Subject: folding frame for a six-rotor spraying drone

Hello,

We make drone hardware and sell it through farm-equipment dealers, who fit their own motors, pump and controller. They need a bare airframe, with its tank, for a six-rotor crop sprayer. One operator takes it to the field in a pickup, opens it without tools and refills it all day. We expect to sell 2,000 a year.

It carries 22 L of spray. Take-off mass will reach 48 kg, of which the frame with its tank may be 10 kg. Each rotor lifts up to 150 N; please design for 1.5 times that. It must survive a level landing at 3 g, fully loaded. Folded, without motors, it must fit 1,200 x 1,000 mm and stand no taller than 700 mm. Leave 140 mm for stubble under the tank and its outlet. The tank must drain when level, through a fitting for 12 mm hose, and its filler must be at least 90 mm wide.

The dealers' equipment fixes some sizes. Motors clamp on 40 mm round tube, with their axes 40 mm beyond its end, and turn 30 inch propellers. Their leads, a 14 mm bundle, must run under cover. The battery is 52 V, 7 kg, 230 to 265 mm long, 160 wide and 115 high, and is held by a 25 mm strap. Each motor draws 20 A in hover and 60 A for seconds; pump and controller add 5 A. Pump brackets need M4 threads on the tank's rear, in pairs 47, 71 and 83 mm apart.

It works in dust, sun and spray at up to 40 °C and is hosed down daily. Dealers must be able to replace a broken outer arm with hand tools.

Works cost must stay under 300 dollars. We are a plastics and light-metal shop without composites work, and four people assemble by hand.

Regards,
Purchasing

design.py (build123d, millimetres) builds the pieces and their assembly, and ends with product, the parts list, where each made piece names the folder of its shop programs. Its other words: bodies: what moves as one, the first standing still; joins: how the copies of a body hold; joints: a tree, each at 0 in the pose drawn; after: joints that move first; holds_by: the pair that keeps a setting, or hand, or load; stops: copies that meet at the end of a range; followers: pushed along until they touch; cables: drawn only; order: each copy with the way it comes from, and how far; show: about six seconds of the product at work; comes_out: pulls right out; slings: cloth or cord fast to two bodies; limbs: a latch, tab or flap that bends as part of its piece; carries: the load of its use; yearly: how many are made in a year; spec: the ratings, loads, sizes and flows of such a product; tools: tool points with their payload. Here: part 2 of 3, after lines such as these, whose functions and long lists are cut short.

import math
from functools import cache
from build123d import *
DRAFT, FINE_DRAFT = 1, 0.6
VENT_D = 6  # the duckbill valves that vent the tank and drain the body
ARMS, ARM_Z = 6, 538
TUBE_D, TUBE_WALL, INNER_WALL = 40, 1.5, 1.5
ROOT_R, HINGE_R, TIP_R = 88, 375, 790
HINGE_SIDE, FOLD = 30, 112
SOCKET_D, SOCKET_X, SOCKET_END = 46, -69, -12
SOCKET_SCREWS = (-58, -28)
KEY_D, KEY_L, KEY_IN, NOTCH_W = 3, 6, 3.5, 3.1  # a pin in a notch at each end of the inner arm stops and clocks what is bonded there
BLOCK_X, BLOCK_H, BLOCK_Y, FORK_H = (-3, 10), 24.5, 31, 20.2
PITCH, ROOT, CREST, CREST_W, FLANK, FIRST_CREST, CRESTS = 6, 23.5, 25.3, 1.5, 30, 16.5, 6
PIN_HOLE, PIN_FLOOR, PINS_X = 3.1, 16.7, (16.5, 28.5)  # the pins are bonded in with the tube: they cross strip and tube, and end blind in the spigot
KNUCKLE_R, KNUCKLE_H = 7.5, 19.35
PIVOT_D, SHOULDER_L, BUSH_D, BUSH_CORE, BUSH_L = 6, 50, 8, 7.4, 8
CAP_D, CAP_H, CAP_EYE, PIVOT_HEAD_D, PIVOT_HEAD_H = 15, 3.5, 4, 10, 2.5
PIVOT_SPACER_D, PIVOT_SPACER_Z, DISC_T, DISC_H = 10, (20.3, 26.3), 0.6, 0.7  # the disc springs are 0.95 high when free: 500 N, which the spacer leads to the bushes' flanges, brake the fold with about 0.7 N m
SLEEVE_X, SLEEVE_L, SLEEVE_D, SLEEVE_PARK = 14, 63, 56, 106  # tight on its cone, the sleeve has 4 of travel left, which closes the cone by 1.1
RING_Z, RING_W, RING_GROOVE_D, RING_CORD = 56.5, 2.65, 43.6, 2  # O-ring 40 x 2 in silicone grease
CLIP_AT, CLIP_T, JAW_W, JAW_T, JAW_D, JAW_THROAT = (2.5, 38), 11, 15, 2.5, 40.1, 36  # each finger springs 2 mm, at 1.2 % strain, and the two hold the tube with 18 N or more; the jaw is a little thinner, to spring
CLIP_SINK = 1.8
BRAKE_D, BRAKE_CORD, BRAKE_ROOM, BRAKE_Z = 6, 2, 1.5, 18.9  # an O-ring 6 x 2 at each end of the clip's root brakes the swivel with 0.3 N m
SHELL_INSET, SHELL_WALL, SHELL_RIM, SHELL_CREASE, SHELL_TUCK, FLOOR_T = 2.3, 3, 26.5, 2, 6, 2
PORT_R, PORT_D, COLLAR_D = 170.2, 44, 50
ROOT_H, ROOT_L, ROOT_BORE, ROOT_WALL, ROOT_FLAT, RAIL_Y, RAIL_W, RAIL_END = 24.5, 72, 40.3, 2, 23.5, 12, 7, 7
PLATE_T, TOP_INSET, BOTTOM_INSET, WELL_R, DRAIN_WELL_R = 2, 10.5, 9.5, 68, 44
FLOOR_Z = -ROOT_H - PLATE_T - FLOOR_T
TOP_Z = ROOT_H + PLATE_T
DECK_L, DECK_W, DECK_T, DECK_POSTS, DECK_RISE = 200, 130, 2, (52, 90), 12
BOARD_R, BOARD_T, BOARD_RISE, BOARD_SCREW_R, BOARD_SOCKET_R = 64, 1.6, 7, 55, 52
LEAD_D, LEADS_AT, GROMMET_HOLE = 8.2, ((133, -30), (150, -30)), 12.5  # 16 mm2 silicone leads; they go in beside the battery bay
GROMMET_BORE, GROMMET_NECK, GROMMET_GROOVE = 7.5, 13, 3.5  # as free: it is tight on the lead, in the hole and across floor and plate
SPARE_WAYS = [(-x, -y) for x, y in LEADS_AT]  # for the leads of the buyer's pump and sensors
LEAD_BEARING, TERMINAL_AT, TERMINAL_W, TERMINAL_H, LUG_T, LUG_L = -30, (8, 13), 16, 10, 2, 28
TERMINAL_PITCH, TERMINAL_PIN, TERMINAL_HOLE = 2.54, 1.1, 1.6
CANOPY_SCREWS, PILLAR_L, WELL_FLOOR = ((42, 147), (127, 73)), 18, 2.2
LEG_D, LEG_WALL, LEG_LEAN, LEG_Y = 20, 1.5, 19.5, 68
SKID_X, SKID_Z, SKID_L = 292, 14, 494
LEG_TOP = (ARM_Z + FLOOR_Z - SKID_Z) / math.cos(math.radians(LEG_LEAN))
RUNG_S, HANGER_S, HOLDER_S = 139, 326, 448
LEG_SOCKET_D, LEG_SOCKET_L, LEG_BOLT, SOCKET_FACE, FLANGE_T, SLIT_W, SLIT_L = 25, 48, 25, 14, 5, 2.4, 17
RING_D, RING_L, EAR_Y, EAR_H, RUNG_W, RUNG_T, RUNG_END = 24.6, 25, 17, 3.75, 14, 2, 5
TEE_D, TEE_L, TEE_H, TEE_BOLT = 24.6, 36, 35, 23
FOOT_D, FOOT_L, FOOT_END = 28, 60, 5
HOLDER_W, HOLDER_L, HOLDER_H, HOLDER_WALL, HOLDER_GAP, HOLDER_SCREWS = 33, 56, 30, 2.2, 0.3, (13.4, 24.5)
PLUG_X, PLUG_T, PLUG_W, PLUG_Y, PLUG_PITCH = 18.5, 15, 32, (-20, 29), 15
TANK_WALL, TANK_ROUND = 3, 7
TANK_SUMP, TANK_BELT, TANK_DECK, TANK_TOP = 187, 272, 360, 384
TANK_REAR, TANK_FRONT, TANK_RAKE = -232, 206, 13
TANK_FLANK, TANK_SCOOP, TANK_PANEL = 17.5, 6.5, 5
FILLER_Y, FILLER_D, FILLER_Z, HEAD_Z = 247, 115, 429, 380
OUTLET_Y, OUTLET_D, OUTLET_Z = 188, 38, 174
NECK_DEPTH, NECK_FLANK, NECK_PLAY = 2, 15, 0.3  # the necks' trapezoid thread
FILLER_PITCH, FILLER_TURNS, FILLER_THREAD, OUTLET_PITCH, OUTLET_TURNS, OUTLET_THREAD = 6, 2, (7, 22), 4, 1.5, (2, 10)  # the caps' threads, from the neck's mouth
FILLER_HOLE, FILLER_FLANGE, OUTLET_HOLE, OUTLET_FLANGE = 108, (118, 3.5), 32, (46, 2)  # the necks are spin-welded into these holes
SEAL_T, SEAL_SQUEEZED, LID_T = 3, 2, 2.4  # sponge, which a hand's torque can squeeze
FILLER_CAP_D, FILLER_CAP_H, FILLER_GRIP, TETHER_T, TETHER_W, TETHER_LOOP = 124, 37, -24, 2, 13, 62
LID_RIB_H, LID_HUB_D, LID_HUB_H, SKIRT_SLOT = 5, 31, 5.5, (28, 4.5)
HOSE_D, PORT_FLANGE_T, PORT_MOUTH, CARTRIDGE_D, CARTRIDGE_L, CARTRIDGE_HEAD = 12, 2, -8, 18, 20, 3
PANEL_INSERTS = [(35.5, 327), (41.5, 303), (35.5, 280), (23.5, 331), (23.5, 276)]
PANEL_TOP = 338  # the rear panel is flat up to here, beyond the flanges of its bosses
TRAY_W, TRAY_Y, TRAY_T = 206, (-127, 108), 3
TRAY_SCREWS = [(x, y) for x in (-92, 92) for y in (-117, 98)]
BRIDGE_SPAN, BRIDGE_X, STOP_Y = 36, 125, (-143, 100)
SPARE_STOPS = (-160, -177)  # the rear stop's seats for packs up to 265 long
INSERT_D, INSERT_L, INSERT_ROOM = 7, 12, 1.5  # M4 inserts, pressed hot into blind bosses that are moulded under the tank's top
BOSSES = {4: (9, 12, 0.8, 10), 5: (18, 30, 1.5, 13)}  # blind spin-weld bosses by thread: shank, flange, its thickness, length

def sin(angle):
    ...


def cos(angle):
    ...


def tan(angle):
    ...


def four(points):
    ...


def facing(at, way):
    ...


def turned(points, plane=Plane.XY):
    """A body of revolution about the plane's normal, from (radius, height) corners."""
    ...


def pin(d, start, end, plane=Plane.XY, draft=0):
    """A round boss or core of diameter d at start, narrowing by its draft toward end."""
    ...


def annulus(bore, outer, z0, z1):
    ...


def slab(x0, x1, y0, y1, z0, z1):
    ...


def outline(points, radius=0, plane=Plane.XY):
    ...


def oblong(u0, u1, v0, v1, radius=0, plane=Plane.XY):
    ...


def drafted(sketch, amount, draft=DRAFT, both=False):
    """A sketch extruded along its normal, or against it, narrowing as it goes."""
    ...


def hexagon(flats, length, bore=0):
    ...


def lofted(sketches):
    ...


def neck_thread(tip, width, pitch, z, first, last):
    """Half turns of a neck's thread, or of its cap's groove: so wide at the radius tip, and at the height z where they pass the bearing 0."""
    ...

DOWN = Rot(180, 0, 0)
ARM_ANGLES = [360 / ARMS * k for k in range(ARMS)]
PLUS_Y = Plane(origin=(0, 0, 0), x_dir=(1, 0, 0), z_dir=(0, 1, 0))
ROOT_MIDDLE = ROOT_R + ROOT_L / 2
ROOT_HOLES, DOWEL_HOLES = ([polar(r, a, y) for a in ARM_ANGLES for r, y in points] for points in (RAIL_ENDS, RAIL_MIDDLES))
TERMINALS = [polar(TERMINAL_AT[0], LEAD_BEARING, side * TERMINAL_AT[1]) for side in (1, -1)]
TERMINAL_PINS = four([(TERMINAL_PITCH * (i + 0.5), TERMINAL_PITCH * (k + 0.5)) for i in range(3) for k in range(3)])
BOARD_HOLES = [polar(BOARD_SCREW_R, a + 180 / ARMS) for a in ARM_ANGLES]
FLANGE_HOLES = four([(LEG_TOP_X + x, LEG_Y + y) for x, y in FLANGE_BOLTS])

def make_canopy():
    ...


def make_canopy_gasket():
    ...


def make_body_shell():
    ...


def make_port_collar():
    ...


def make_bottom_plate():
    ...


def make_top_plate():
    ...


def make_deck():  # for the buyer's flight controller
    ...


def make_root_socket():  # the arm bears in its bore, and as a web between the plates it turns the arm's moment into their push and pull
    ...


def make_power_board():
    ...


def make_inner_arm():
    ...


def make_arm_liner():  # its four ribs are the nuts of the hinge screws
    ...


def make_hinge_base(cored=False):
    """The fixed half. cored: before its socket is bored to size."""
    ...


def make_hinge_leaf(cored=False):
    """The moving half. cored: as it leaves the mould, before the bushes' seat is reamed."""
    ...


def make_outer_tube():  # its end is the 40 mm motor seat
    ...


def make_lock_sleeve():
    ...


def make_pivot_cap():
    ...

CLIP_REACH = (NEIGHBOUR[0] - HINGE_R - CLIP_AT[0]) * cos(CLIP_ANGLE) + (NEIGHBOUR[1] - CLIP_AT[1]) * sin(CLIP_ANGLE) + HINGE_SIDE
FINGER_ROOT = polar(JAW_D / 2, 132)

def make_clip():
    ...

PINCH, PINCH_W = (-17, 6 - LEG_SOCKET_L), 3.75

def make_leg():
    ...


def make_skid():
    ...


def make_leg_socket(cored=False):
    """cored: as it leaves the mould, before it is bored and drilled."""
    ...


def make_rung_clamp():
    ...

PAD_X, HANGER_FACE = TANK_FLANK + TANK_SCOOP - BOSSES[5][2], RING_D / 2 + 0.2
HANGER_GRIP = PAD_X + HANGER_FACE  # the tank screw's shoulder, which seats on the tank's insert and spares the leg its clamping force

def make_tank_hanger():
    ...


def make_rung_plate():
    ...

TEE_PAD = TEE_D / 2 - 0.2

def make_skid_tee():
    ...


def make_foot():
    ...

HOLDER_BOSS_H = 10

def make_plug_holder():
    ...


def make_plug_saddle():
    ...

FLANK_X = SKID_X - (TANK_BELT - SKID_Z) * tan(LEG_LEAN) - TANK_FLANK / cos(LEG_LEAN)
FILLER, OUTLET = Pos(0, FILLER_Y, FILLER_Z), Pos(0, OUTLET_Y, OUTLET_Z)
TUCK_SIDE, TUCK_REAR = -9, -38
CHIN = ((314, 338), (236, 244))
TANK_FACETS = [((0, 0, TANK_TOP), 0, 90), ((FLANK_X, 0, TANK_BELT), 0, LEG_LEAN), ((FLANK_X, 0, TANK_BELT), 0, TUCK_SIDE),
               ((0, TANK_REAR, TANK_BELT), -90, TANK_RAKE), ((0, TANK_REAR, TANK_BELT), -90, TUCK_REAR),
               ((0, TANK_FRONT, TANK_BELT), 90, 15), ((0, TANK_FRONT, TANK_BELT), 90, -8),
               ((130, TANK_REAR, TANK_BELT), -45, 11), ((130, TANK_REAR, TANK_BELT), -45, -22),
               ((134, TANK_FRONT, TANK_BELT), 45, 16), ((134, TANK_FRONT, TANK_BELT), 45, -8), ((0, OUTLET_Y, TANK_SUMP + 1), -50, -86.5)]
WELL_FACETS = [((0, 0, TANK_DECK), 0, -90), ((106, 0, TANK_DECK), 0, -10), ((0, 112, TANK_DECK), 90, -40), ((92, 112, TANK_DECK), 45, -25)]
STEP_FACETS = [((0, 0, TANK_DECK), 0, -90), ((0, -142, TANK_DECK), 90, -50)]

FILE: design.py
SUMP_FACETS = [((0, 0, TANK_SUMP), 0, -90), ((0, 0, TANK_BELT - 4), 0, 90), ((42, 0, TANK_SUMP), 0, -12), ((0, 140, 0), -90, 0), ((0, CHIN[1][0], 208), 90, -3), ((0, 223, TANK_SUMP), 90, -32)]


def bearing(angle, up):
    return Vector(cos(angle) * cos(up), sin(angle) * cos(up), sin(up))


def faceted(facets, radius, inset):
    """A symmetric body within its facets, with rounded edges, drawn in by inset."""
    with BuildPart() as part:
        add(slab(-300, 300, -300, 400, 100, 500))
        for (x, y, z), angle, up in facets:
            for side, normal in ((1, bearing(angle, up)), (-1, bearing(180 - angle, up))):
                if side > 0 or abs(normal.X) > 1e-6:
                    split(bisect_by=Plane(origin=Vector(side * x, y, z) - normal * radius, z_dir=normal), keep=Keep.BOTTOM)
        offset(amount=radius - inset, kind=Kind.ARC)
    return part.part


def groove(rows, depth, inset):
    """A shallow groove with sloping sides in a face that looks along +x: rows of (z, x of the face, its lean, half the floor's width)."""
    sections = []
    for z, x, lean, half in rows:
        floor, half = x - (depth + inset) / cos(lean), half + inset * 0.3
        sections.append(outline([(floor, -half), (floor + 20, -half - 28), (floor + 20, half + 28), (floor, half)], plane=Plane.XY.offset(z)))
    return lofted(sections)


def insert_room(wall=0):
    """An insert's pocket, or with wall the boss that covers it."""
    with BuildPart() as part:
        add(pin(INSERT_D + 2 * wall, 1, -INSERT_L - INSERT_ROOM - wall))
        fillet(part.edges().sort_by(Axis.Z)[0], INSERT_ROOM + wall)
    return part.part


@cache
def tank_form(inset=0):
    """The tank's outside as moulded, or with inset its inside."""
    (chin_y, chin_z), (throat_y, throat_z) = CHIN
    chin = Vector(0, chin_z - throat_z, throat_y - chin_y).normalized()
    with BuildSketch(Plane.XY.offset(TANK_BELT)) as nose:
        with BuildLine():
            r = chin_y + 4 - FILLER_Y - inset
            side = (r * cos(5), FILLER_Y + r * sin(5))
            Polyline((-side[0], side[1]), (-side[0] - 9, side[1] - 9 / tan(5)), (side[0] + 9, side[1] - 9 / tan(5)), side)
            ThreePointArc(side, (0, FILLER_Y + r), (-side[0], side[1]))
        make_face()
    with BuildPart() as head:
        add(drafted(nose.sketch, HEAD_Z - inset - TANK_BELT, 2))
        fillet(head.faces().sort_by(Axis.Z)[-1].edges(), TANK_ROUND - inset)
        add(drafted(nose.sketch, -58, 8))
        for normal in (chin, bearing(90, -60)):
            split(bisect_by=Plane(origin=Vector(0, throat_y, throat_z) - normal * inset, z_dir=normal), keep=Keep.BOTTOM)
    flank = [(z, FLANK_X - abs((z - TANK_BELT) * tan(LEG_LEAN if z > TANK_BELT else TUCK_SIDE)) + out, LEG_LEAN, 16) for z, out in ((395, 0), (TANK_BELT, 0), (225, 8))]
    panel = [(z, -TANK_REAR - (z - TANK_BELT) * tan(TANK_RAKE) + out, TANK_RAKE, half) for z, out, half in ((PANEL_TOP + 26, 5.6, 40), (PANEL_TOP, 0, 44), (TANK_BELT - 12, 0, 57))]
    window = [(z, FLANK_X - (z - TANK_BELT) * tan(LEG_LEAN) + out, LEG_LEAN, half) for z, out, half in ((368, 3.5, 24), (356, 0, 27), (300, 0, 34), (294, 3.5, 34))]
    with BuildPart() as part:
        add(faceted(TANK_FACETS, TANK_ROUND, inset))
        add(head.part)
        add(faceted(SUMP_FACETS, TANK_ROUND, inset))
        add(faceted(WELL_FACETS, 3, -inset), mode=Mode.SUBTRACT)
        add(faceted(STEP_FACETS, 3, -inset), mode=Mode.SUBTRACT)
        with PolarLocations(0, 2):
            add([Pos(0, y) * groove(flank, TANK_SCOOP, inset) for y in (LEG_Y, -LEG_Y)], mode=Mode.SUBTRACT)
            add(groove(window, 3, inset), mode=Mode.SUBTRACT)
        add(Rot(0, 0, -90) * groove(panel, TANK_PANEL, inset), mode=Mode.SUBTRACT)
        with Locations(*TOP_SEATS):  # the wall closes round each pocket
            add(insert_room(inset), mode=Mode.SUBTRACT)
    return part.part


def on_rear(x, z):
    return facing((x, TANK_REAR + (z - TANK_BELT) * tan(TANK_RAKE) + TANK_PANEL / cos(TANK_RAKE), z), bearing(-90, TANK_RAKE))


LEGS = [Rot(0, 0, side) * Pos(SKID_X, y, SKID_Z) * Rot(0, -LEG_LEAN, 0) for side in (0, 180) for y in (-LEG_Y, LEG_Y)]
FRONT_STOP = [(x, STOP_Y[1]) for x in (-BRIDGE_SPAN / 2, BRIDGE_SPAN / 2)]
LOOP_SCREWS = four([(BRIDGE_X, BRIDGE_SPAN / 2)])
TOP_SEATS = [*[(x, y, TANK_DECK) for x, y in [*TRAY_SCREWS, *FRONT_STOP, *[(0, y) for y in (STOP_Y[0], *SPARE_STOPS)]]], *[(x, y, TANK_TOP) for x, y in LOOP_SCREWS]]
BOSS_SEATS = {5: [leg * facing((-TANK_FLANK - TANK_SCOOP, 0, HANGER_S), (1, 0, 0)) for leg in LEGS], 4: [on_rear(side * x, z) for x, z in PANEL_INSERTS for side in (1, -1)]}


@cache
def make_tank():
    with BuildPart() as part:
        add(tank_form())
        add(tank_form(TANK_WALL), mode=Mode.SUBTRACT)
        for d, at in ((FILLER_HOLE, (0, FILLER_Y, HEAD_Z)), (OUTLET_HOLE, (0, OUTLET_Y, TANK_SUMP))):
            with Locations(at):
                Cylinder(d / 2, 4 * TANK_WALL, mode=Mode.SUBTRACT)
        for size, seats in BOSS_SEATS.items():  # inserts that would stand across the mould's pull are in bosses that are fused into the wall
            with Locations(*seats):
                Cylinder(BOSSES[size][0] / 2, 4 * TANK_WALL, mode=Mode.SUBTRACT)
    return part.part


def neck(d, pitch, turns, thread, length, hole, flange):
    """A threaded neck with its mouth at z = 0: at length, its flange is welded to the tank, and its spigot centres it in the hole."""
    root, rim, bore = d / 2 - NECK_DEPTH, flange[0] / 2, hole / 2 - 1.9
    with BuildPart() as part:
        add(turned([(bore + (length + TANK_WALL) * tan(FINE_DRAFT), 0), (root, 0), (root, length - flange[1]), (rim, length - flange[1] + 0.4), (rim, length), (hole / 2, length),
                    (hole / 2, length + TANK_WALL - 0.5), (hole / 2 - 0.5, length + TANK_WALL), (bore, length + TANK_WALL)]))
        add(neck_thread(d / 2, pitch / 3, pitch, thread[0] + 0.5, 0, turns))
    return part.part


@cache
def make_filler_neck():
    return neck(FILLER_D, FILLER_PITCH, FILLER_TURNS, FILLER_THREAD, FILLER_Z - HEAD_Z, FILLER_HOLE, FILLER_FLANGE)


@cache
def make_outlet_neck():
    return neck(OUTLET_D, OUTLET_PITCH, OUTLET_TURNS, OUTLET_THREAD, TANK_SUMP - OUTLET_Z, OUTLET_HOLE, OUTLET_FLANGE)


LID_TOP = SEAL_SQUEEZED + LID_T
VENT_Z = LID_HUB_H - 2
GROOVE_MORE, RELIEF_MORE, CAP_STOCK, CAP_LEDGE = 0.2, 0.1, 0.1, 1.5  # the cap's groove is wider than the neck's thread; its relief is deeper than the groove, and stops short of the floor


def cap_diameters(d):
    """Minor, major and relief, for a neck that is d across its crests."""
    major = d + 2 * NECK_PLAY
    return major - 2 * NECK_DEPTH, major, major + 2 * RELIEF_MORE


def cap_groove(pitch, thread):
    """The groove's width at its bottom, its flank angle, and its height at the bearing 0: the seal pushes its near flank onto the neck's thread."""
    return pitch / 3 + GROOVE_MORE, NECK_FLANK, thread[0] + 0.5 + GROOVE_MORE / 2 + NECK_PLAY * tan(NECK_FLANK) - 0.03


def cap_room(d, pitch, thread, floor, rim, cored):
    """The inside of a cap, from the neck's mouth. cored: as it leaves the mould, before its relief and its thread are turned."""
    (start, end), (width, _, height) = thread, cap_groove(pitch, thread)
    minor, major, relief = (across / 2 for across in cap_diameters(d))
    deep = minor - CAP_STOCK - (end - floor) * tan(FINE_DRAFT)
    inner = [(deep, floor), (minor - CAP_STOCK, end)] if cored else [(deep, floor), (deep, floor + CAP_LEDGE), (relief, floor + CAP_LEDGE), (relief, start), (minor, start), (minor, end - 0.6), (minor + 0.6, end)]
    skirt = [(relief, end), (relief + 0.2, rim), (0, rim)] if rim > end else [(0, end)]
    grooves = [] if cored else neck_thread(major, width, pitch, height, -0.5, math.ceil((end - start) / pitch + 0.2))
    return [turned([(0, floor), *inner, *skirt]), *grooves]


FILLER_RIM = FILLER_CAP_H - LID_TOP
SKIRT_SLOT_Z = 5 - FILLER_RIM


@cache
def make_filler_cap(cored=False):
    grip, hub = FILLER_GRIP, LID_TOP + LID_HUB_H
    with BuildSketch(Plane.XY.offset(grip)) as lobes:
        RegularPolygon(FILLER_CAP_D / 2, 12)
        fillet(lobes.vertices(), 14)
    with BuildSketch(Plane((FILLER_D / 2 + 5, 0, SKIRT_SLOT_Z), (0, 1, 0), (1, 0, 0))) as slot:
        SlotOverall(*SKIRT_SLOT)
    with BuildPart() as part:
        add(drafted(lobes.sketch, LID_TOP - grip, FINE_DRAFT))
        chamfer(part.faces().sort_by(Axis.Z)[-1].edges(), 1.5)
        add(pin(FILLER_D + 4.6, grip, -FILLER_RIM, draft=DRAFT))
        for ring in (31, 52):
            add(turned([(ring - 0.7, LID_TOP), (ring, LID_TOP - 0.6), (ring + 0.7, LID_TOP)]), mode=Mode.SUBTRACT)
        with PolarLocations(0, 4, 45):
            add(drafted(oblong(37, 54, -4.5, 4.5, 2, Plane.XY.offset(LID_TOP - 1)), LID_RIB_H + 1, 6))
            add(drafted(oblong(39.3, 49.5, -2.3, 2.3, 1, Plane.XY.offset(SEAL_SQUEEZED)), LID_RIB_H, 5), mode=Mode.SUBTRACT)
        add(pin(LID_HUB_D, LID_TOP, hub, draft=6))  # on it the tether's strap clears the ribs
        add(pin(LID_HUB_D - 2 * LID_T, SEAL_SQUEEZED, hub - LID_T, draft=6), mode=Mode.SUBTRACT)
        for room in cap_room(FILLER_D, FILLER_PITCH, FILLER_THREAD, -SEAL_SQUEEZED, FILLER_RIM, cored):
            add(DOWN * room, mode=Mode.SUBTRACT)
        with PolarLocations(0, 2):
            add(drafted(slot.sketch, -9), mode=Mode.SUBTRACT)
        add(pin(10.5, hub - LID_T, VENT_Z, draft=3))
        add(pin(VENT_D - 0.3, VENT_Z, hub, draft=FINE_DRAFT), mode=Mode.SUBTRACT)
    return part.part


FILLER_SEAL, OUTLET_SEAL = (FILLER_D - 3.4, 100), (OUTLET_D + 1.2, 26)


def flat_seal(outer, inner):
    return turned([(inner / 2, 0), (outer / 2, 0), (outer / 2, SEAL_T), (inner / 2, SEAL_T)])


@cache
def make_filler_seal():
    return flat_seal(*FILLER_SEAL)


@cache
def make_outlet_seal():
    return flat_seal(*OUTLET_SEAL)


TETHER_RING, TETHER_DISC_D, TETHER_EYE = (FILLER_D - 2 * NECK_DEPTH - 0.6, FILLER_CAP_D - 2), LID_HUB_D, VENT_D + 0.5  # the ring grips the neck, and the disc turns on the vent
TETHER_R = (FILLER_CAP_H + LID_HUB_H) / 2


@cache
def make_tether():
    with BuildPart() as part:
        with BuildSketch():
            Circle(TETHER_RING[1] / 2)
            Circle(TETHER_RING[0] / 2, mode=Mode.SUBTRACT)
            add(oblong(-TETHER_W / 2, TETHER_W / 2, TETHER_RING[0] / 2 + 1, TETHER_LOOP))
        extrude(amount=-TETHER_T)
        with BuildSketch(Plane.XY.offset(2 * TETHER_R)):
            Circle(TETHER_DISC_D / 2)
            add(oblong(-TETHER_W / 2, TETHER_W / 2, 0, TETHER_LOOP))
            Circle(TETHER_EYE / 2, mode=Mode.SUBTRACT)
        extrude(amount=TETHER_T)
        with BuildSketch(Plane.XZ.offset(-TETHER_LOOP)):
            add(oblong(-TETHER_W / 2, TETHER_W / 2, -TETHER_T, 0))
        revolve(axis=Axis((0, TETHER_LOOP, TETHER_R), (1, 0, 0)), revolution_arc=180)
    return part.part


PORT_BOSS_D, PORT_TOP, PORT_FLOOR = CARTRIDGE_D + 4.6, PORT_MOUTH + CARTRIDGE_L + 2, -SEAL_SQUEEZED - PORT_FLANGE_T


@cache
def make_outlet_cap(cored=False):  # a union nut: it draws the port onto the seal, and comes off without twisting the hose
    rim, r, face = OUTLET_THREAD[1], OUTLET_D / 2, PORT_FLOOR - LID_T
    with BuildPart() as part:
        add(turned([(0, rim), (r + 4, rim), (r + 3.8, face + 1.5), (r + 2.3, face), (0, face)]))
        with PolarLocations(r + 5.4, 12, 15):
            add(pin(5, face - 1, rim, draft=DRAFT), mode=Mode.SUBTRACT)
        for room in cap_room(OUTLET_D, OUTLET_PITCH, OUTLET_THREAD, PORT_FLOOR, rim, cored):
            add(room, mode=Mode.SUBTRACT)
        add(pin(PORT_BOSS_D + 0.4, PORT_FLOOR, face, draft=DRAFT), mode=Mode.SUBTRACT)
    return part.part


@cache
def make_outlet_port():  # the seat of a push-in cartridge for 12 mm tube; it lies up in the neck
    seat, boss, flange = CARTRIDGE_D / 2, PORT_BOSS_D / 2, OUTLET_D / 2 - NECK_DEPTH - 0.1
    return turned([(seat + 0.4, PORT_MOUTH), (boss - 0.3, PORT_MOUTH), (boss, PORT_FLOOR), (flange, PORT_FLOOR), (flange, -SEAL_SQUEEZED), (boss, -SEAL_SQUEEZED), (boss - 0.3, PORT_TOP),
                   (HOSE_D / 2 - 1, PORT_TOP), (HOSE_D / 2 - 1, PORT_TOP - 2), (seat - 0.2, PORT_TOP - 2), (seat, PORT_MOUTH + 0.4)])


@cache
def make_battery_plate():
    w, (rear, front), tab = TRAY_W / 2, TRAY_Y, STOP_Y[0] - 8
    half = [(16, tab), (30, rear), (w, rear), (w, front - 8), (w - 12, front)]
    with BuildPart() as part:
        with BuildSketch():
            add(outline(half + [(-x, y) for x, y in half[::-1]], 6))
            for side in (1, -1):
                with Locations(*[(side * 34, y) for y in range(-72, 73, 18)]):
                    SlotOverall(42, 6, rotation=side * 35, mode=Mode.SUBTRACT)
                with Locations(*[(side * x, y) for x in (76, 87) for y in (-82, -10, 62)]):
                    SlotOverall(40, 4, rotation=90, mode=Mode.SUBTRACT)
            with Locations(*TRAY_SCREWS, *FRONT_STOP, (0, STOP_Y[0])):
                Circle(4.5 / 2, mode=Mode.SUBTRACT)
        extrude(amount=TRAY_T)
    return part.part


BRIDGE_H, STOP_H = 7, 6


@cache
def make_strap_bridge():
    with BuildPart() as part:
        with BuildSketch(Plane.XY.offset(BRIDGE_H)) as bar:
            SlotCenterToCenter(BRIDGE_SPAN, 10)
        add(drafted(bar.sketch, -2.8, 2))
        with GridLocations(BRIDGE_SPAN, 0, 2, 1):
            add(pin(9.6, BRIDGE_H - 1, 0, draft=2))
            add(pin(4.4, 0, BRIDGE_H), mode=Mode.SUBTRACT)
    return part.part


@cache
def make_battery_stop():
    with BuildPart() as part:
        add(pin(12.5, 0, STOP_H, draft=2))
        add(drafted(oblong(0, 26, -2, 2, 1.5), STOP_H + 3, 2))
        add(pin(8.6, STOP_H + 4, STOP_H, draft=2), mode=Mode.SUBTRACT)
        add(pin(4.4, 0, STOP_H), mode=Mode.SUBTRACT)
    return part.part


# ---------------------------------------------------------------- standard parts

def screw(d, length, head, key=0, deep=0):
    with BuildPart() as part:
        add(turned([(0, -length), (0.39 * d, -length), (d / 2, 0.12 * d - length), (d / 2, 0), *head, (0, head[-1][1])]))
        if key:
            with BuildSketch(Plane.XY.offset(head[-1][1])):
                RegularPolygon(key / 2, 6, major_radius=False)
            extrude(amount=-deep, mode=Mode.SUBTRACT)
    return part.part


@cache
def cap_screw(d, length):
    r = {3: 5.5, 4: 7}[d] / 2
    return screw(d, length, [(r, 0), (r, 0.9 * d), (0.9 * r, d)], {3: 2.5, 4: 3}[d], 0.55 * d)


@cache
def button_screw(d, length):
    r, h = 0.95 * d, 0.55 * d
    return screw(d, length, [(r, 0), (r, 0.15 * h), (0.9 * r, 0.4 * h), (0.68 * r, 0.75 * h), (0.41 * r, h)], {3: 2, 4: 2.5, 6: 4}[d], 0.6 * h)


@cache
def tapping_screw(d, length):
    r, h = 0.945 * d, 0.83 * d
    with BuildPart() as part:
        add(turned([(0, -length), (0.1 * d, -length), (d / 2, 0.8 * d - length), (d / 2, 0), (r, 0), (r, 0.58 * h), (0.66 * r, h), (0, h)]))
        with Locations(Location((0, 0, h)), Location((0, 0, h), (0, 0, 90))):
            Box(d, 0.22 * d, h, mode=Mode.SUBTRACT)
    return part.part


@cache
def lock_nut(d):
    flats, body, height = {3: (5.5, 2.4, 4), 4: (7, 3.2, 5), 5: (8, 4.7, 6.2)}[d]
    with BuildPart() as part:
        add(hexagon(flats, body, d))
        add(turned([(d / 2, body), (0.47 * flats, body), (0.4 * flats, height), (d / 2, height)]))
    return part.part


@cache
def dowel(d, length):
    r = d / 2
    return turned([(0, 0), (r - 0.3, 0), (r, 0.3), (r, length - 0.3), (r - 0.3, length), (0, length)])


def make_tank_insert():
    return turned([(2.3, 0), (INSERT_D / 2, 0), (INSERT_D / 2, -INSERT_L), (0, -INSERT_L), (0, 1.5 - INSERT_L), (2, 1.5 - INSERT_L), (2, -0.3)])


@cache
def welded_boss(d):
    shank, flange, thickness, length = BOSSES[d]
    return turned([(d / 2, thickness), (flange / 2, thickness), (flange / 2, 0), (shank / 2, 0), (shank / 2, 1 - length), (shank / 2 - 1, -length), (0, -length), (0, 3 - length), (d / 2, 3 - length)])


SHOULDER_THREAD = 9.5


@cache
def shoulder_screw(length):
    with BuildPart() as part:
        add(screw(5, length + SHOULDER_THREAD, [(PIVOT_HEAD_D / 2, 0), (PIVOT_HEAD_D / 2, PIVOT_HEAD_H - 0.3), (PIVOT_HEAD_D / 2 - 0.3, PIVOT_HEAD_H)], 3, 2))
        add(pin(PIVOT_D - 0.03, 0, -length))
    return part.part


def make_disc_spring():  # as pressed
    return turned([(2.6, 0), (6, DISC_H - DISC_T), (6, DISC_H), (2.6, DISC_T)])


def make_pivot_bush():
    flange, r = FORK_H + 0.05 - KNUCKLE_H, BUSH_D / 2 + 0.03
    return turned([(PIVOT_D / 2 + 0.02, flange), (6, flange), (6, 0), (r, 0), (r, 0.4 - BUSH_L), (r - 0.4, -BUSH_L), (PIVOT_D / 2 + 0.02, -BUSH_L)])


def make_power_plug():
    with BuildPart() as part:
        add(drafted(oblong(-PLUG_T / 2, PLUG_T / 2, -PLUG_W / 2, PLUG_W / 2, 3, PLUS_Y.offset(PLUG_Y[0])), PLUG_Y[1] - PLUG_Y[0] - 6, 0))
        add(drafted(oblong(1 - PLUG_T / 2, PLUG_T / 2 - 1, 2 - PLUG_W / 2, PLUG_W / 2 - 2, 3, PLUS_Y.offset(PLUG_Y[1] - 6)), 6, 0))
        add(slab(-PLUG_T / 2, PLUG_T / 2 + 1, -13.9, 13.9, -PLUG_W / 2 - 2, PLUG_W / 2 + 2))
        add(drafted(oblong(1.3 - PLUG_T / 2, PLUG_T / 2 - 1.3, 1.3 - PLUG_W / 2, PLUG_W / 2 - 1.3, 2, PLUS_Y.offset(PLUG_Y[0])), 14, 0), mode=Mode.SUBTRACT)
        with Locations((0, 0, PLUG_PITCH / 2), (0, 0, -PLUG_PITCH / 2)):
            add(pin(10, PLUG_Y[0] + 2, PLUG_Y[0] + 15, PLUS_Y))
    return part.part


def make_grommet(blind=False):  # a blind one has a skin, which the buyer slits
    r, top, bore = GROMMET_NECK / 2, FLOOR_T + PLATE_T + 2, GROMMET_BORE / 2
    skin = [(bore, -2), (0, -2), (0, -3)] if blind else [(bore, -3)]
    return turned([(GROMMET_HOLE / 2 - 0.5, -3), (r + 0.7, 0), (r, 0), (r, GROMMET_GROOVE), (r + 1.7, GROMMET_GROOVE), (r + 1.7, top), (bore, top), *skin])


def make_board_terminal():
    with BuildPart() as part:
        with BuildSketch():
            Rectangle(TERMINAL_W, TERMINAL_W)
        extrude(amount=TERMINAL_H)
        with BuildSketch(), Locations(*TERMINAL_PINS):
            Rectangle(TERMINAL_PIN, TERMINAL_PIN)
        extrude(amount=-BOARD_T - 1)
        add(pin(6, 0.5, TERMINAL_H), mode=Mode.SUBTRACT)  # M6
    return part.part


def make_lead_lug():  # crimped on its lead, it passes the grommet's hole
    with BuildPart() as part:
        with BuildSketch():
            with Locations((4, 0)):
                RectangleRounded(20, 12, 3)
            Circle(6.4 / 2, mode=Mode.SUBTRACT)
        extrude(amount=LUG_T)
        add(Pos(0, 0, LEAD_D / 2) * pin(LEAD_D, 11, LUG_L, Plane.YZ))
    return part.part


def make_lead_tie():  # it bears on the grommet, so that a pull on the lead doesn't reach the board
    with BuildPart() as part:
        add(annulus(LEAD_D, LEAD_D + 2.2, 0, 2.5))
        add(slab(LEAD_D / 2 + 0.3, LEAD_D / 2 + 4.3, -2.2, 2.2, 0, 4))
    return part.part


def make_arm_bung():  # the buyer slits it for the motor leads
    r = TUBE_D / 2 - INNER_WALL
    return turned([(0, -1.5), (TUBE_D / 2, -1.5), (TUBE_D / 2, 0), (r, 0), (r, 1.5), (r + 0.4, 2), (r + 0.4, 3), (r - 0.5, 5), (r - 1.8, 5), (r - 1.8, -0.3), (0, -0.3)])


def duckbill(grip):
    r = VENT_D / 2
    return turned([(1.5, 1.5), (4, 1.5), (5, 0), (r, 0), (r, -grip), (r + 0.6, -grip), (r - 0.3, -grip - 2), (1.2, -grip - 7), (0.4, -grip - 7), (1.5, -grip - 2)])


def make_outlet_cartridge():  # its collet and O-ring are not drawn
    r, bore = CARTRIDGE_D / 2, HOSE_D / 2
    return turned([(bore, -CARTRIDGE_HEAD), (r - 0.5, -CARTRIDGE_HEAD), (r + 0.5, -1), (r + 0.5, 0), (r + 0.03, 0), (r + 0.03, 0.5), (r - 0.17, CARTRIDGE_L), (bore, CARTRIDGE_L)])


def make_outlet_plug():
    r = HOSE_D / 2
    return turned([(0, -2), (r + 1, -2), (r + 1, 0), (r, 0), (r, CARTRIDGE_L), (r - 0.6, CARTRIDGE_L + 1), (r - 1.6, CARTRIDGE_L + 1), (r - 1.6, 0), (0, 0)])


# ---------------------------------------------------------------- places

BODY = Pos(0, 0, ARM_Z)
ARM = [BODY * Rot(0, 0, angle) for angle in ARM_ANGLES]
HINGE = [arm * Pos(HINGE_R, 0, 0) for arm in ARM]
PIVOT = [hinge * Pos(0, -HINGE_SIDE, 0) for hinge in HINGE]
SWIVEL = [hinge * Pos(*CLIP_AT) for hinge in HINGE]
SLEEVE = [hinge * Plane.YZ.offset(SLEEVE_X).location for hinge in HINGE]
SIDES = [Rot(0, 0, side) * Pos(SKID_X, 0, SKID_Z) * Rot(0, -LEG_LEAN, 0) for side in (0, 180)]
INWARD = [Location(), DOWN] * 2  # each ring turns its ears to the other leg of its side
HOLDER = LEGS[0] * Pos(0, 0, HOLDER_S)
TRAY_Z = TANK_DECK
BOARD_Z = -ROOT_H + BOARD_RISE
TERMINAL = [BODY * Pos(x, y, BOARD_Z + BOARD_T) * Rot(0, 0, LEAD_BEARING) for x, y in TERMINALS]
DECK_Z = TOP_Z + DECK_RISE
WELL_Z = TOP_Z + PILLAR_L + WELL_FLOOR
RUNG_BOLTS = [(y, s) for s in (RUNG_S, HANGER_S) for y in (EAR_Y - LEG_Y, LEG_Y - EAR_Y)]
RUNG_FACE = EAR_H + RUNG_T


def outboard(x, y, s):
    return facing((x, y, s), (1, 0, 0))


def inboard(x, y, s):
    return facing((-x, y, s), (-1, 0, 0))


if __name__ == "__main__":
    m3_insert, spacer, m3_washer, pivot_spacer = annulus(3, 4, -6, 0), annulus(3.2, 7, 0, BOARD_RISE), annulus(3.2, 7, 0, 0.5), annulus(PIVOT_D + 0.2, PIVOT_SPACER_D, *PIVOT_SPACER_Z)
    lead_tie, bung, clip_ring = make_lead_tie(), make_arm_bung(), Torus((BRAKE_D + BRAKE_CORD) / 2, BRAKE_CORD / 2)
    canopy_pillar, deck_pillar = hexagon(5.5, PILLAR_L, 3), hexagon(5.5, DECK_RISE, 3)
    o_ring, bush, disc_spring, tank_insert = Torus((TUBE_D + RING_CORD) / 2, RING_CORD / 2), make_pivot_bush(), make_disc_spring(), make_tank_insert()
    grommet, blind_grommet, terminal, lug = make_grommet(), make_grommet(blind=True), make_board_terminal(), make_lead_lug()
    assembly = Compound(children=[
        BODY * make_body_shell(),  # Body shell-1
        BODY * Pos(0, 0, FLOOR_Z + FLOOR_T) * make_bottom_plate(),  # Bottom plate-1
        BODY * Pos(0, 0, ROOT_H) * make_top_plate(),  # Top plate-1
        BODY * Pos(0, 0, DECK_Z) * make_deck(),  # Deck-1
        BODY * Pos(0, 0, SHELL_RIM) * make_canopy_gasket(),  # Canopy gasket-1
        BODY * make_canopy(),  # Canopy-1
        BODY * Pos(0, 0, BOARD_Z) * make_power_board(),  # Power board-1
        *[BODY * Pos(x, y, FLOOR_Z + FLOOR_T) * m3_insert for x, y in BOARD_HOLES],  # Board insert
        *[BODY * Pos(x, y, -ROOT_H) * spacer for x, y in BOARD_HOLES],  # Board spacer
        *[BODY * Pos(x, y, BOARD_Z + BOARD_T) * cap_screw(3, 16) for x, y in BOARD_HOLES],  # Board screw
        *[BODY * Pos(x, y, FLOOR_Z) * grommet for x, y in LEADS_AT],  # Grommet
        *[BODY * Pos(x, y, FLOOR_Z) * blind_grommet for x, y in SPARE_WAYS],  # Blind grommet
        BODY * Pos(0, 0, FLOOR_Z + FLOOR_T) * duckbill(FLOOR_T),  # Drain valve-1

        *[BODY * Pos(x, y, 2 - ROOT_H) * Rot(0, 0, -90) * lead_tie for x, y in LEADS_AT],  # Lead tie
        *[place * terminal for place in TERMINAL],  # Board terminal
        *[place * Pos(0, 0, TERMINAL_H) * lug for place in TERMINAL],  # Lead lug
        *[place * Pos(0, 0, TERMINAL_H + LUG_T) * button_screw(6, 10) for place in TERMINAL],  # Terminal screw
        *[arm * make_root_socket() for arm in ARM],  # Root socket
        *[arm * facing((ROOT_R + KEY_IN, TUBE_D / 2 - INNER_WALL, 0), (0, 1, 0)) * dowel(KEY_D, KEY_L) for arm in ARM],  # Root key
        *[arm * facing((ROOT_MIDDLE, -ROOT_FLAT, 0), (0, -1, 0)) * cap_screw(4, 55) for arm in ARM],  # Root bolt
        *[arm * facing((ROOT_MIDDLE, ROOT_FLAT, 0), (0, 1, 0)) * lock_nut(4) for arm in ARM],  # Root nut
        *[BODY * Pos(x, y, FLOOR_Z + FLOOR_T) * dowel(4, 8) for x, y in DOWEL_HOLES],  # Root dowel
        *[BODY * Pos(x, y, FLOOR_Z + FLOOR_T) * DOWN * cap_screw(4, 8) for x, y in ROOT_HOLES],  # Bottom screw
        *[BODY * Pos(x, y, TOP_Z) * cap_screw(4, 8) for x, y in ROOT_HOLES + DOWEL_HOLES],  # Top screw
        *[BODY * Pos(x, y, TOP_Z) * canopy_pillar for x, y in four(CANOPY_SCREWS)],  # Canopy pillar
        *[BODY * Pos(x, y, TOP_Z) * deck_pillar for x, y in four([DECK_POSTS])],  # Deck pillar
        *[BODY * Pos(x, y, ROOT_H) * DOWN * button_screw(3, 8) for x, y in four([*CANOPY_SCREWS, DECK_POSTS])],  # Pillar screw
        *[BODY * Pos(x, y, DECK_Z + DECK_T) * button_screw(3, 6) for x, y in four([DECK_POSTS])],  # Deck screw
        *[BODY * Pos(x, y, WELL_Z) * m3_washer for x, y in four(CANOPY_SCREWS)],  # Canopy washer
        *[BODY * Pos(x, y, WELL_Z + 0.5) * button_screw(3, 8) for x, y in four(CANOPY_SCREWS)],  # Canopy screw
        *[arm * Pos(PORT_R, 0, 0) * make_port_collar() for arm in ARM],  # Port collar
        *[arm * make_inner_arm() for arm in ARM],  # Inner arm
        *[arm * Plane.YZ.offset(ROOT_R).location * bung for arm in ARM],  # Arm bung
        *[hinge * make_arm_liner() for hinge in HINGE],  # Arm liner
        *[hinge * facing((SOCKET_END - KEY_IN, TUBE_D / 2 - 0.2, 0), (0, -1, 0)) * dowel(KEY_D, KEY_L) for hinge in HINGE],  # Liner key
        *[hinge * make_hinge_base() for hinge in HINGE],  # Hinge base
        *[hinge * Location((x, 0, 0), (a, 0, 0)) * Pos(0, 0, SOCKET_D / 2 + 0.3) * button_screw(4, 10) for hinge in HINGE for x in SOCKET_SCREWS for a in (0, 90, 180, 270)],  # Hinge screw
        *[swivel * make_clip() for swivel in SWIVEL],  # Clip
        *[swivel * Pos(0, 0, side * (BRAKE_Z + BRAKE_ROOM / 2)) * clip_ring for swivel in SWIVEL for side in (1, -1)],  # Clip ring
        *[swivel * Pos(0, 0, BLOCK_H - CLIP_SINK) * cap_screw(3, 50) for swivel in SWIVEL],  # Clip bolt
        *[swivel * DOWN * Pos(0, 0, BLOCK_H - CLIP_SINK) * lock_nut(3) for swivel in SWIVEL],  # Clip nut
        *[hinge * make_hinge_leaf() for hinge in HINGE],  # Hinge leaf
        *[hinge * make_outer_tube() for hinge in HINGE],  # Outer tube
        *[hinge * facing((x, -PIN_FLOOR, 0), (0, -1, 0)) * dowel(KEY_D, KEY_L) for hinge in HINGE for x in PINS_X],  # Leaf pin
        *[pivot * flip * Pos(0, 0, KNUCKLE_H) * bush for pivot in PIVOT for flip in (Location(), DOWN)],  # Pivot bush
        *[pivot * Pos(0, 0, BLOCK_H) * shoulder_screw(SHOULDER_L) for pivot in PIVOT],  # Pivot screw
        *[pivot * Pos(0, 0, BLOCK_H) * make_pivot_cap() for pivot in PIVOT],  # Pivot cap
        *[pivot * DOWN * pivot_spacer for pivot in PIVOT],  # Pivot spacer
        *[pivot * Pos(0, 0, -PIVOT_SPACER_Z[1] - DISC_H) * flip * Pos(0, 0, -DISC_H) * disc_spring for pivot in PIVOT for flip in (DOWN, Location())],  # Pivot spring
        *[pivot * DOWN * Pos(0, 0, PIVOT_SPACER_Z[1] + 2 * DISC_H) * lock_nut(5) for pivot in PIVOT],  # Pivot nut
        *[sleeve * make_lock_sleeve() for sleeve in SLEEVE],  # Lock sleeve
        *[sleeve * Pos(0, 0, RING_Z + RING_W / 2) * o_ring for sleeve in SLEEVE],  # Sleeve ring
        *[leg * Pos(0, 0, LEG_TOP) * make_leg_socket() for leg in LEGS],  # Leg socket
        *[BODY * Pos(x, y, FLOOR_Z - FLANGE_T) * DOWN * button_screw(4, 16) for x, y in FLANGE_HOLES],  # Flange bolt
        *[BODY * Pos(x, y, -ROOT_H) * lock_nut(4) for x, y in FLANGE_HOLES],  # Flange nut
        *[leg * make_leg() for leg in LEGS],  # Leg
        *[leg * outboard(SOCKET_FACE, 0, LEG_TOP - LEG_BOLT) * button_screw(4, 35) for leg in LEGS],  # Leg bolt
        *[leg * inboard(SOCKET_FACE, 0, LEG_TOP - LEG_BOLT) * lock_nut(4) for leg in LEGS],  # Leg nut
        *[leg * facing((PINCH[0], -PINCH_W, LEG_TOP + PINCH[1]), (0, -1, 0)) * button_screw(3, 12) for leg in LEGS],  # Pinch bolt
        *[leg * facing((PINCH[0], PINCH_W, LEG_TOP + PINCH[1]), (0, 1, 0)) * lock_nut(3) for leg in LEGS],  # Pinch nut
        *[leg * Pos(0, 0, RUNG_S) * flip * make_rung_clamp() for leg, flip in zip(LEGS, INWARD)],  # Rung clamp
        *[leg * Pos(0, 0, HANGER_S) * flip * make_tank_hanger() for leg, flip in zip(LEGS, INWARD)],  # Tank hanger
        *[side * Plane.YZ.offset(x).location * Pos(0, s) * make_rung_plate() for side in SIDES for s in (RUNG_S, HANGER_S) for x in (EAR_H, -RUNG_FACE)],  # Rung plate
        *[side * outboard(RUNG_FACE, y, s) * button_screw(3, 16) for side in SIDES for y, s in RUNG_BOLTS],  # Rung bolt
        *[side * inboard(RUNG_FACE, y, s) * lock_nut(3) for side in SIDES for y, s in RUNG_BOLTS],  # Rung nut
        *[leg * make_skid_tee() for leg in LEGS],  # Skid tee
        *[leg * outboard(TEE_PAD, 0, s) * button_screw(4, 30) for leg in LEGS for s in (0, TEE_BOLT)],  # Tee bolt
        *[leg * inboard(TEE_PAD, 0, s) * lock_nut(4) for leg in LEGS for s in (0, TEE_BOLT)],  # Tee nut
        *[side * make_skid() for side in SIDES],  # Skid
        *[side * facing((0, end * (SKID_L / 2 + FOOT_END), 0), (0, -end, 0)) * make_foot() for side in SIDES for end in (-1, 1)],  # Foot
        HOLDER * make_plug_holder(),  # Plug holder-1
        HOLDER * make_plug_saddle(),  # Plug saddle-1
        HOLDER * Pos(PLUG_X, 0, 0) * make_power_plug(),  # Power plug-1
        *[HOLDER * outboard(HOLDER_BOSS_H, y, s) * tapping_screw(2.9, 19) for y, s in four([HOLDER_SCREWS])],  # Holder screw
        make_tank(),  # Tank-1
        *[Pos(*seat) * tank_insert for seat in TOP_SEATS],  # Tank insert
        *[seat * welded_boss(5) for seat in BOSS_SEATS[5]],  # Hanger boss
        *[seat * welded_boss(4) for seat in BOSS_SEATS[4]],  # Panel boss
        FILLER * DOWN * make_filler_neck(),  # Filler neck-1
        OUTLET * make_outlet_neck(),  # Outlet neck-1
        *[leg * outboard(HANGER_FACE, 0, HANGER_S) * shoulder_screw(HANGER_GRIP) for leg in LEGS],  # Tank bolt
        Pos(0, 0, TRAY_Z) * make_battery_plate(),  # Battery plate-1
        *[Pos(x, y, TRAY_Z + TRAY_T) * button_screw(4, 12) for x, y in TRAY_SCREWS],  # Plate screw
        *[Pos(x, 0, TANK_TOP) * Rot(0, 0, 90) * make_strap_bridge() for x in (BRIDGE_X, -BRIDGE_X)],  # Strap bridge
        Pos(0, STOP_Y[1], TRAY_Z + TRAY_T) * make_strap_bridge(),  # Strap bridge-3
        Pos(0, STOP_Y[0], TRAY_Z + TRAY_T) * make_battery_stop(),  # Battery stop-1
        *[Pos(x, y, TANK_TOP + BRIDGE_H) * button_screw(4, 16) for x, y in LOOP_SCREWS],  # Bridge screw
        *[Pos(x, y, TRAY_Z + TRAY_T + BRIDGE_H) * button_screw(4, 16) for x, y in FRONT_STOP],  # Bridge screw
        Pos(0, STOP_Y[0], TRAY_Z + TRAY_T + STOP_H) * button_screw(4, 16),  # Bridge screw-7
        FILLER * make_filler_cap(),  # Filler cap-1
        FILLER * Pos(0, 0, (SEAL_SQUEEZED - SEAL_T) / 2) * make_filler_seal(),  # Filler seal-1
        FILLER * Pos(0, 0, LID_TOP - FILLER_CAP_H) * make_tether(),  # Tether-1
        FILLER * Pos(0, 0, LID_TOP + LID_HUB_H + TETHER_T) * duckbill(LID_TOP + LID_HUB_H + TETHER_T - VENT_Z),  # Vent-1
        OUTLET * make_outlet_cap(),  # Outlet cap-1
        OUTLET * Pos(0, 0, -(SEAL_SQUEEZED + SEAL_T) / 2) * make_outlet_seal(),  # Outlet seal-1
        OUTLET * make_outlet_port(),  # Outlet port-1
        OUTLET * Pos(0, 0, PORT_MOUTH) * make_outlet_cartridge(),  # Outlet cartridge-1
        OUTLET * Pos(0, 0, PORT_MOUTH - CARTRIDGE_HEAD) * make_outlet_plug(),  # Outlet plug-1
    ])


# ---------------------------------------------------------------- product

UP, BELOW = [0, 0, 1], [0, 0, -1]
ARM_NUMBERS = range(1, ARMS + 1)
PARKED, HALF_FOLD = 360 * SLEEVE_PARK / PITCH, 70
FILLER_OPEN, OUTLET_OPEN = 360 * (FILLER_TURNS + 1), 360 * (OUTLET_TURNS + 1)
ANODISED = "black anodised"
NYLON, BLACK, STAINLESS = "PA6-GF30", "#262628 plastic", "stainless steel"
BLACK_STEEL = "#202022 paint"  # black oxide
LAMINATE, CARBON = "phenolic laminate", "#2c2c2e plastic"
ALLOY = "aluminium 7075-T6"
SPONGE = "foam"  # closed-cell EPDM sponge


def spot(place, x=0, y=0, z=0):
    return list((place * Pos(x, y, z)).position)


def way(place, x=0, y=0, z=0):
    return list((place * Pos(x, y, z)).position - place.position)


def some(name, first, last=None):
    return [f"{name}-{k}" for k in range(first, (last or first) + 1)]


def put(copies, side, travel):
    return {"put": [copies] if isinstance(copies, str) else copies, "from": side, "travel": travel}


def screwed(cap, mouth, side, pitch, angle):
    return {"put": [cap], "path": [way(mouth, z=side * pitch * angle / 360), way(mouth, z=side * 30)], "lead": pitch, "at": spot(mouth)}


def made(name, material, finish, **more):
    return {name: {"folder": name.lower().replace(" ", "_"), "material": material, "finish": finish, **more}}


def thread(male, d, pitch, start, end):
    return {"male": male, "d": d, "pitch": pitch, "from": list(start), "to": list(end)}


def every(joint, value):
    return {f"{joint} {k}": value for k in ARM_NUMBERS}


def before(k):
    """The arm whose clip takes arm k."""
    return (k - 2) % ARMS + 1


FINGERS = (("upper", 1), ("lower", -1))


def finger(k, name, side):
    """One side of a clip's jaw, which the tube bends open as it goes in."""
    x, z = CLIP_REACH + FINGER_ROOT[0], FINGER_ROOT[1]
    low, high = sorted((side * (z - 1), side * TUBE_D))
    return {"name": f"{name} finger {k}", "of": f"Clip-{k}", "box": [[x, -JAW_W, low], [CLIP_REACH + TUBE_D, JAW_W, high]],
            "at": spot(SWIVEL[k - 1], x, 0, side * z), "axis": way(SWIVEL[k - 1], y=-side), "range": [0, 5.5]}


def inner_arm_steps(k):
    hinge = HINGE[k - 1]
    return [{"group": f"inner arm {k}", "steps": [
        {"put": some("Inner arm", k)}, {"group": f"liner {k}", "steps": [{"put": some("Arm liner", k)}, put(f"Liner key-{k}", way(hinge, y=1), 8)]}, put(f"@liner {k}", way(hinge, x=1), 60),
        put(f"Port collar-{k}", way(hinge, x=-1), 110), put(f"Hinge base-{k}", way(hinge, x=1), 65),
        *[put([f"Hinge screw-{8 * k - 7 + n}", f"Hinge screw-{8 * k - 3 + n}"], way(hinge * Rot(90 * n, 0, 0), z=1), 14) for n in range(4)],
        {"group": f"root {k}", "steps": [{"put": some("Root socket", k)}, put(f"Root key-{k}", way(hinge, y=1), 8), put(some("Root dowel", 2 * k - 1, 2 * k), BELOW, 10)]},
        put(f"@root {k}", way(hinge, x=-1), ROOT_L + 5), put(f"Root bolt-{k}", way(hinge, y=-1), 60), put(f"Root nut-{k}", way(hinge, y=1), 12), put(f"Arm bung-{k}", way(hinge, x=-1), 12),
        {"group": f"braked clip {k}", "steps": [{"put": some("Clip", k)}, put(f"Clip ring-{2 * k - 1}", UP, 6), put(f"Clip ring-{2 * k}", BELOW, 6)]},
        put(f"@braked clip {k}", way(hinge, y=1), 25), put(f"Clip nut-{k}", BELOW, 12), put(f"Clip bolt-{k}", UP, 60)]},
        put(f"@inner arm {k}", UP, 60), put(some("Bottom screw", 4 * k - 3, 4 * k), BELOW, 25)]


def outer_arm_steps(k):
    hinge = HINGE[k - 1]
    return [{"group": f"outer arm {k}", "steps": [
        {"put": some("Hinge leaf", k)}, put(f"Pivot bush-{2 * k - 1}", UP, 12), put(f"Pivot bush-{2 * k}", BELOW, 12),
        put(f"Outer tube-{k}", way(hinge, x=1), 60), put(some("Leaf pin", 2 * k - 1, 2 * k), way(hinge, y=-1), 12)]},
        put(f"@outer arm {k}", way(hinge, y=-1), 65), put(f"Pivot screw-{k}", UP, 62), put(f"Pivot spacer-{k}", BELOW, 12),
        put(f"Pivot spring-{2 * k - 1}", BELOW, 12), put(f"Pivot spring-{2 * k}", BELOW, 12), put(f"Pivot nut-{k}", BELOW, 12), put(f"Pivot cap-{k}", UP, 8),
        {"group": f"sleeve {k}", "steps": [{"put": some("Lock sleeve", k)}, put(f"Sleeve ring-{k}", way(hinge, x=1), 12)]},
        {"put": [f"@sleeve {k}"], "path": [way(hinge, x=8 * PITCH), way(hinge, x=TIP_R - HINGE_R - 8 * PITCH)], "lead": PITCH, "at": spot(hinge)}]


def ladder_steps(n):
    side, a, b = SIDES[n - 1], 2 * n - 1, 2 * n
    out, inward, up, down = way(side, x=1), way(side, x=-1), way(side, z=1), way(side, z=-1)
    return [{"group": f"ladder {n}", "steps": [
        {"put": some("Skid", n)}, put(f"Skid tee-{a}", way(side, y=-1), 210), put(f"Skid tee-{b}", way(side, y=1), 210), put(some("Leg", a, b), up, 30),
        put(some("Tee bolt", 4 * n - 3, 4 * n), out, 40), put(some("Tee nut", 4 * n - 3, 4 * n), inward, 14),
        put(some("Rung clamp", a, b), up, 410), put(some("Tank hanger", a, b), up, 220),
        put([f"Rung plate-{4 * n - 3}", f"Rung plate-{4 * n - 1}"], out, 20), put(some("Rung bolt", 4 * n - 3, 4 * n), out, 20),
        put([f"Rung plate-{4 * n - 2}", f"Rung plate-{4 * n}"], inward, 25), put(some("Rung nut", 4 * n - 3, 4 * n), inward, 25),
        put(f"Foot-{a}", way(side, y=-1), 60), put(f"Foot-{b}", way(side, y=1), 60)]},
        put(f"@ladder {n}", down, 50), put(some("Leg bolt", a, b), out, 40), put(some("Leg nut", a, b), inward, 14),
        put(some("Pinch bolt", a, b), way(side, y=-1), 16), put(some("Pinch nut", a, b), way(side, y=1), 10)]


TANK_STEPS = [{"put": ["Tank-1"]}, put(some("Tank insert", 1, len(TOP_SEATS)), UP, 18), *[put(f"Hanger boss-{k}", way(seat, z=1), 22) for k, seat in enumerate(BOSS_SEATS[5], 1)],
              put(some("Panel boss", 1, len(BOSS_SEATS[4])), way(BOSS_SEATS[4][0], z=1), 18), put("Filler neck-1", UP, 15), put("Outlet neck-1", BELOW, 15),
              put("Battery plate-1", UP, 35), put(some("Plate screw", 1, 4), UP, 20), put([*some("Strap bridge", 1, 3), "Battery stop-1"], UP, 25), put(some("Bridge screw", 1, 7), UP, 25),
              {"group": "port", "steps": [{"put": ["Outlet port-1"]}, put("Outlet cartridge-1", BELOW, 25), put("Outlet plug-1", BELOW, 25)]},
              {"group": "outlet", "steps": [{"put": ["Outlet cap-1"]}, put("@port", UP, 25), put("Outlet seal-1", UP, 20)]}, screwed("@outlet", OUTLET, -1, OUTLET_PITCH, OUTLET_OPEN),
              {"group": "filler", "steps": [{"put": ["Filler cap-1"]}, put("Filler seal-1", BELOW, 40)]}, screwed("@filler", FILLER, 1, FILLER_PITCH, FILLER_OPEN),
              {"put": ["Tether-1"], "in_place": "opened"},  # its ring is stretched over the neck before the cap goes on
              put("Vent-1", UP, 20)]


def lead(k, side, bow, crest, finish):
    """A main lead: out of the plug, up through its grommet, and between two arms to its lug. bow: its bend's place from the plug; crest: its highest place from the grommet."""
    start, way_in = Vector(spot(HOLDER, PLUG_X, PLUG_Y[1], side * PLUG_PITCH / 2)), Vector(*LEADS_AT[k], ARM_Z + FLOOR_Z)
    lug = TERMINAL[k] * Pos(LUG_L, 0, TERMINAL_H + LEAD_D / 2)
    points = [(start, (0, 1, 0)), (start + Vector(bow), (bow[0] / 25, 0, 1)), (way_in - Vector(UP), UP), (way_in + Vector(UP) * 6, UP), (way_in + Vector(crest), (-1, 0, 0)), (spot(lug), way(lug, x=-1))]
    return {"d": LEAD_D, "finish": finish, "through": [["frame", list(point), list(heading)] for point, heading in points]}


product = {
    "name": "Six-arm folding spray drone frame, 22 L",
    "yearly": 2000,
    "pieces": {
        **made("Body shell", NYLON, BLACK), **made("Canopy", "ASA", "#ffc21a plastic"), **made("Canopy gasket", SPONGE, "black rubber"),
        **made("Bottom plate", ALLOY, ANODISED), **made("Top plate", ALLOY, ANODISED), **made("Deck", LAMINATE, CARBON),
        **made("Root socket", "aluminium 6061-T6", ANODISED), **made("Port collar", "rubber EPDM", "black rubber"), **made("Power board", "FR4", "black plastic"),
        **made("Inner arm", "aluminium 6061-T6", ANODISED), **made("Hinge base", "aluminium 6061-T6", ANODISED), **made("Hinge leaf", NYLON, BLACK),  # the base is hard anodised, for its thread
        **made("Lock sleeve", "aluminium 6063-T6", ANODISED),
        **made("Pivot cap", "aluminium 6061-T6", "#f0d23c anodised"), **made("Clip", NYLON, BLACK),
        **made("Arm liner", "aluminium 6061-T6", "aluminium"),
        **made("Leg socket", NYLON, BLACK), **made("Leg", ALLOY, ANODISED), **made("Skid", "aluminium 6061-T6", ANODISED),
        **made("Rung clamp", NYLON, BLACK), **made("Tank hanger", NYLON, BLACK), **made("Rung plate", "aluminium 5052-H32", ANODISED),
        **made("Skid tee", NYLON, BLACK), **made("Foot", "rubber EPDM", "black rubber"), **made("Plug holder", NYLON, BLACK), **made("Plug saddle", NYLON, BLACK),
        **made("Tank", "HDPE", "#efefef plastic"), **made("Filler cap", "PP", BLACK), **made("Outlet cap", "PP", BLACK),
        **made("Filler neck", "HDPE", "#efefef plastic"), **made("Outlet neck", "HDPE", "#efefef plastic"), **made("Outlet port", "PP", BLACK),
        **made("Filler seal", SPONGE, "black rubber"), **made("Outlet seal", SPONGE, "black rubber"), **made("Tether", "rubber EPDM", "black rubber"),
        **made("Battery plate", LAMINATE, CARBON), **made("Strap bridge", NYLON, BLACK), **made("Battery stop", NYLON, BLACK),
        # Machine screws without a lock nut are bought with a nylon locking patch
        **{name: {"bought": size, "finish": STAINLESS} for name, size in {
            "Board screw": "ISO4762 M3x16", "Bottom screw": "ISO4762 M4x8", "Top screw": "ISO4762 M4x8", "Root bolt": "ISO4762 M4x55", "Root nut": "ISO10511 M4",
            "Root dowel": "ISO2338 4x8", "Root key": "ISO2338 3x6", "Liner key": "ISO2338 3x6", "Terminal screw": "ISO7380 M6x10", "Pillar screw": "ISO7380 M3x8", "Deck screw": "ISO7380 M3x6",
            "Canopy screw": "ISO7380 M3x8", "Clip nut": "ISO10511 M3", "Pinch bolt": "ISO7380 M3x12", "Pinch nut": "ISO10511 M3",
            "Leaf pin": "ISO2338 3x6", "Pivot nut": "ISO7040 M5",
            "Flange bolt": "ISO7380 M4x16", "Flange nut": "ISO10511 M4", "Leg bolt": "ISO7380 M4x35", "Leg nut": "ISO10511 M4", "Rung bolt": "ISO7380 M3x16",
            "Rung nut": "ISO10511 M3", "Tee bolt": "ISO7380 M4x30", "Tee nut": "ISO10511 M4", "Holder screw": "TAPPING 2.9x19"}.items()},
        **{name: {"bought": size, "material": "stainless steel 304", "finish": BLACK_STEEL} for name, size in {
            "Hinge screw": "ISO7380 M4x10", "Clip bolt": "ISO4762 M3x50", "Plate screw": "ISO7380 M4x12", "Bridge screw": "ISO7380 M4x16"}.items()},
        "Outer tube": {"bought": "roll-wrapped carbon fibre tube 40 x 37, 3K weave, cut to length and drilled", "material": "carbon fibre", "finish": CARBON, "grams": 114},
        "Board insert": {"bought": "INSERT M3x6"},
        "Canopy washer": {"bought": "NYLON M3", "finish": BLACK},  # it seals the screw's hole
        "Lead tie": {"bought": "cable tie 2.5 x 100", "material": "PA6", "finish": BLACK},
        "Arm bung": {"bought": "ribbed membrane plug for 40 x 1.5 tube", "material": "rubber EPDM", "finish": "black rubber"},
        "Board spacer": {"bought": "nylon spacer 3.2 x 7 x 7", "material": "PA6", "finish": "white plastic"},
        "Grommet": {"bought": f"push-in rubber grommet {GROMMET_BORE} x {GROMMET_NECK} x {GROMMET_GROOVE}", "material": "rubber EPDM", "finish": "black rubber"},
        "Blind grommet": {"bought": f"push-in membrane grommet {GROMMET_BORE} x {GROMMET_NECK} x {GROMMET_GROOVE}", "material": "rubber EPDM", "finish": "black rubber"},
        "Board terminal": {"bought": "PCB power terminal M6, 36 pins, 350 A", "material": "brass C360", "finish": "tin", "threads": [thread(False, 6, 1, (0, 0, TERMINAL_H), (0, 0, 0.5))]},
        "Lead lug": {"bought": "crimp lug 16 mm2, M6", "material": "copper", "finish": "tin"},
        **{name: {"bought": f"hexagon pillar M3 x {length}, tapped through", "material": "aluminium 6061-T6", "finish": "aluminium", "threads": [thread(False, 3, 0.5, (0, 0, 0), (0, 0, length))]}
           for name, length in (("Canopy pillar", PILLAR_L), ("Deck pillar", DECK_RISE))},
        "Pivot bush": {"bought": "flanged plain bush 6 x 8 x 8", "material": "acetal (POM)", "finish": "dark grey plastic"},
        "Pivot spacer": {"bought": "stainless spacer 6.2 x 10 x 6", "material": "stainless steel 304", "finish": STAINLESS},
        **{name: {"bought": f"low-head shoulder screw 6 x {length:g}, M5", "material": "stainless steel 304", "finish": STAINLESS,
                  "threads": [thread(True, 5, 0.8, (0, 0, -length), (0, 0, -length - SHOULDER_THREAD))]} for name, length in (("Pivot screw", SHOULDER_L), ("Tank bolt", HANGER_GRIP))},
        "Pivot spring": {"bought": "disc spring 12 x 5.2 x 0.6", "material": "stainless spring steel 301", "finish": STAINLESS},
        "Sleeve ring": {"bought": "ORING 40x2", "material": "rubber NBR"},
        "Clip ring": {"bought": "ORING 6x2", "material": "rubber NBR"},
        "Power plug": {"bought": "anti-spark battery plug, two 10 mm poles, 52 V, 200 A lasting and 400 A for 10 s", "material": "PA6", "finish": "#f2c81e plastic", "grams": 55},
        "Tank insert": {"bought": "blind knurled heat-set insert M4 x 12", "material": "stainless steel 304", "finish": STAINLESS, "threads": [thread(False, 4, 0.7, (0, 0, 0), (0, 0, 1.5 - INSERT_L))]},
        **{name: {"bought": f"spin-weld HDPE boss {BOSSES[d][0]} with a blind stainless insert M{d}", "material": "HDPE", "finish": finish, "grams": grams,
                  "threads": [thread(False, d, pitch, (0, 0, BOSSES[d][2]), (0, 0, 3 - BOSSES[d][3]))]}
           for name, d, pitch, finish, grams in (("Panel boss", 4, 0.7, STAINLESS, 1.5), ("Hanger boss", 5, 0.8, "#efefef plastic", 9))},
        **{name: {"bought": "barbed duckbill valve 6, bore 3", "material": "rubber EPDM", "finish": "black rubber"} for name in ("Vent", "Drain valve")},
        "Outlet cartridge": {"bought": "barbed push-in cartridge for 12 mm tube, with collet and O-ring", "material": "acetal (POM)", "finish": BLACK},
        "Outlet plug": {"bought": "push-in blanking plug 12", "material": "PP", "finish": BLACK},
    },
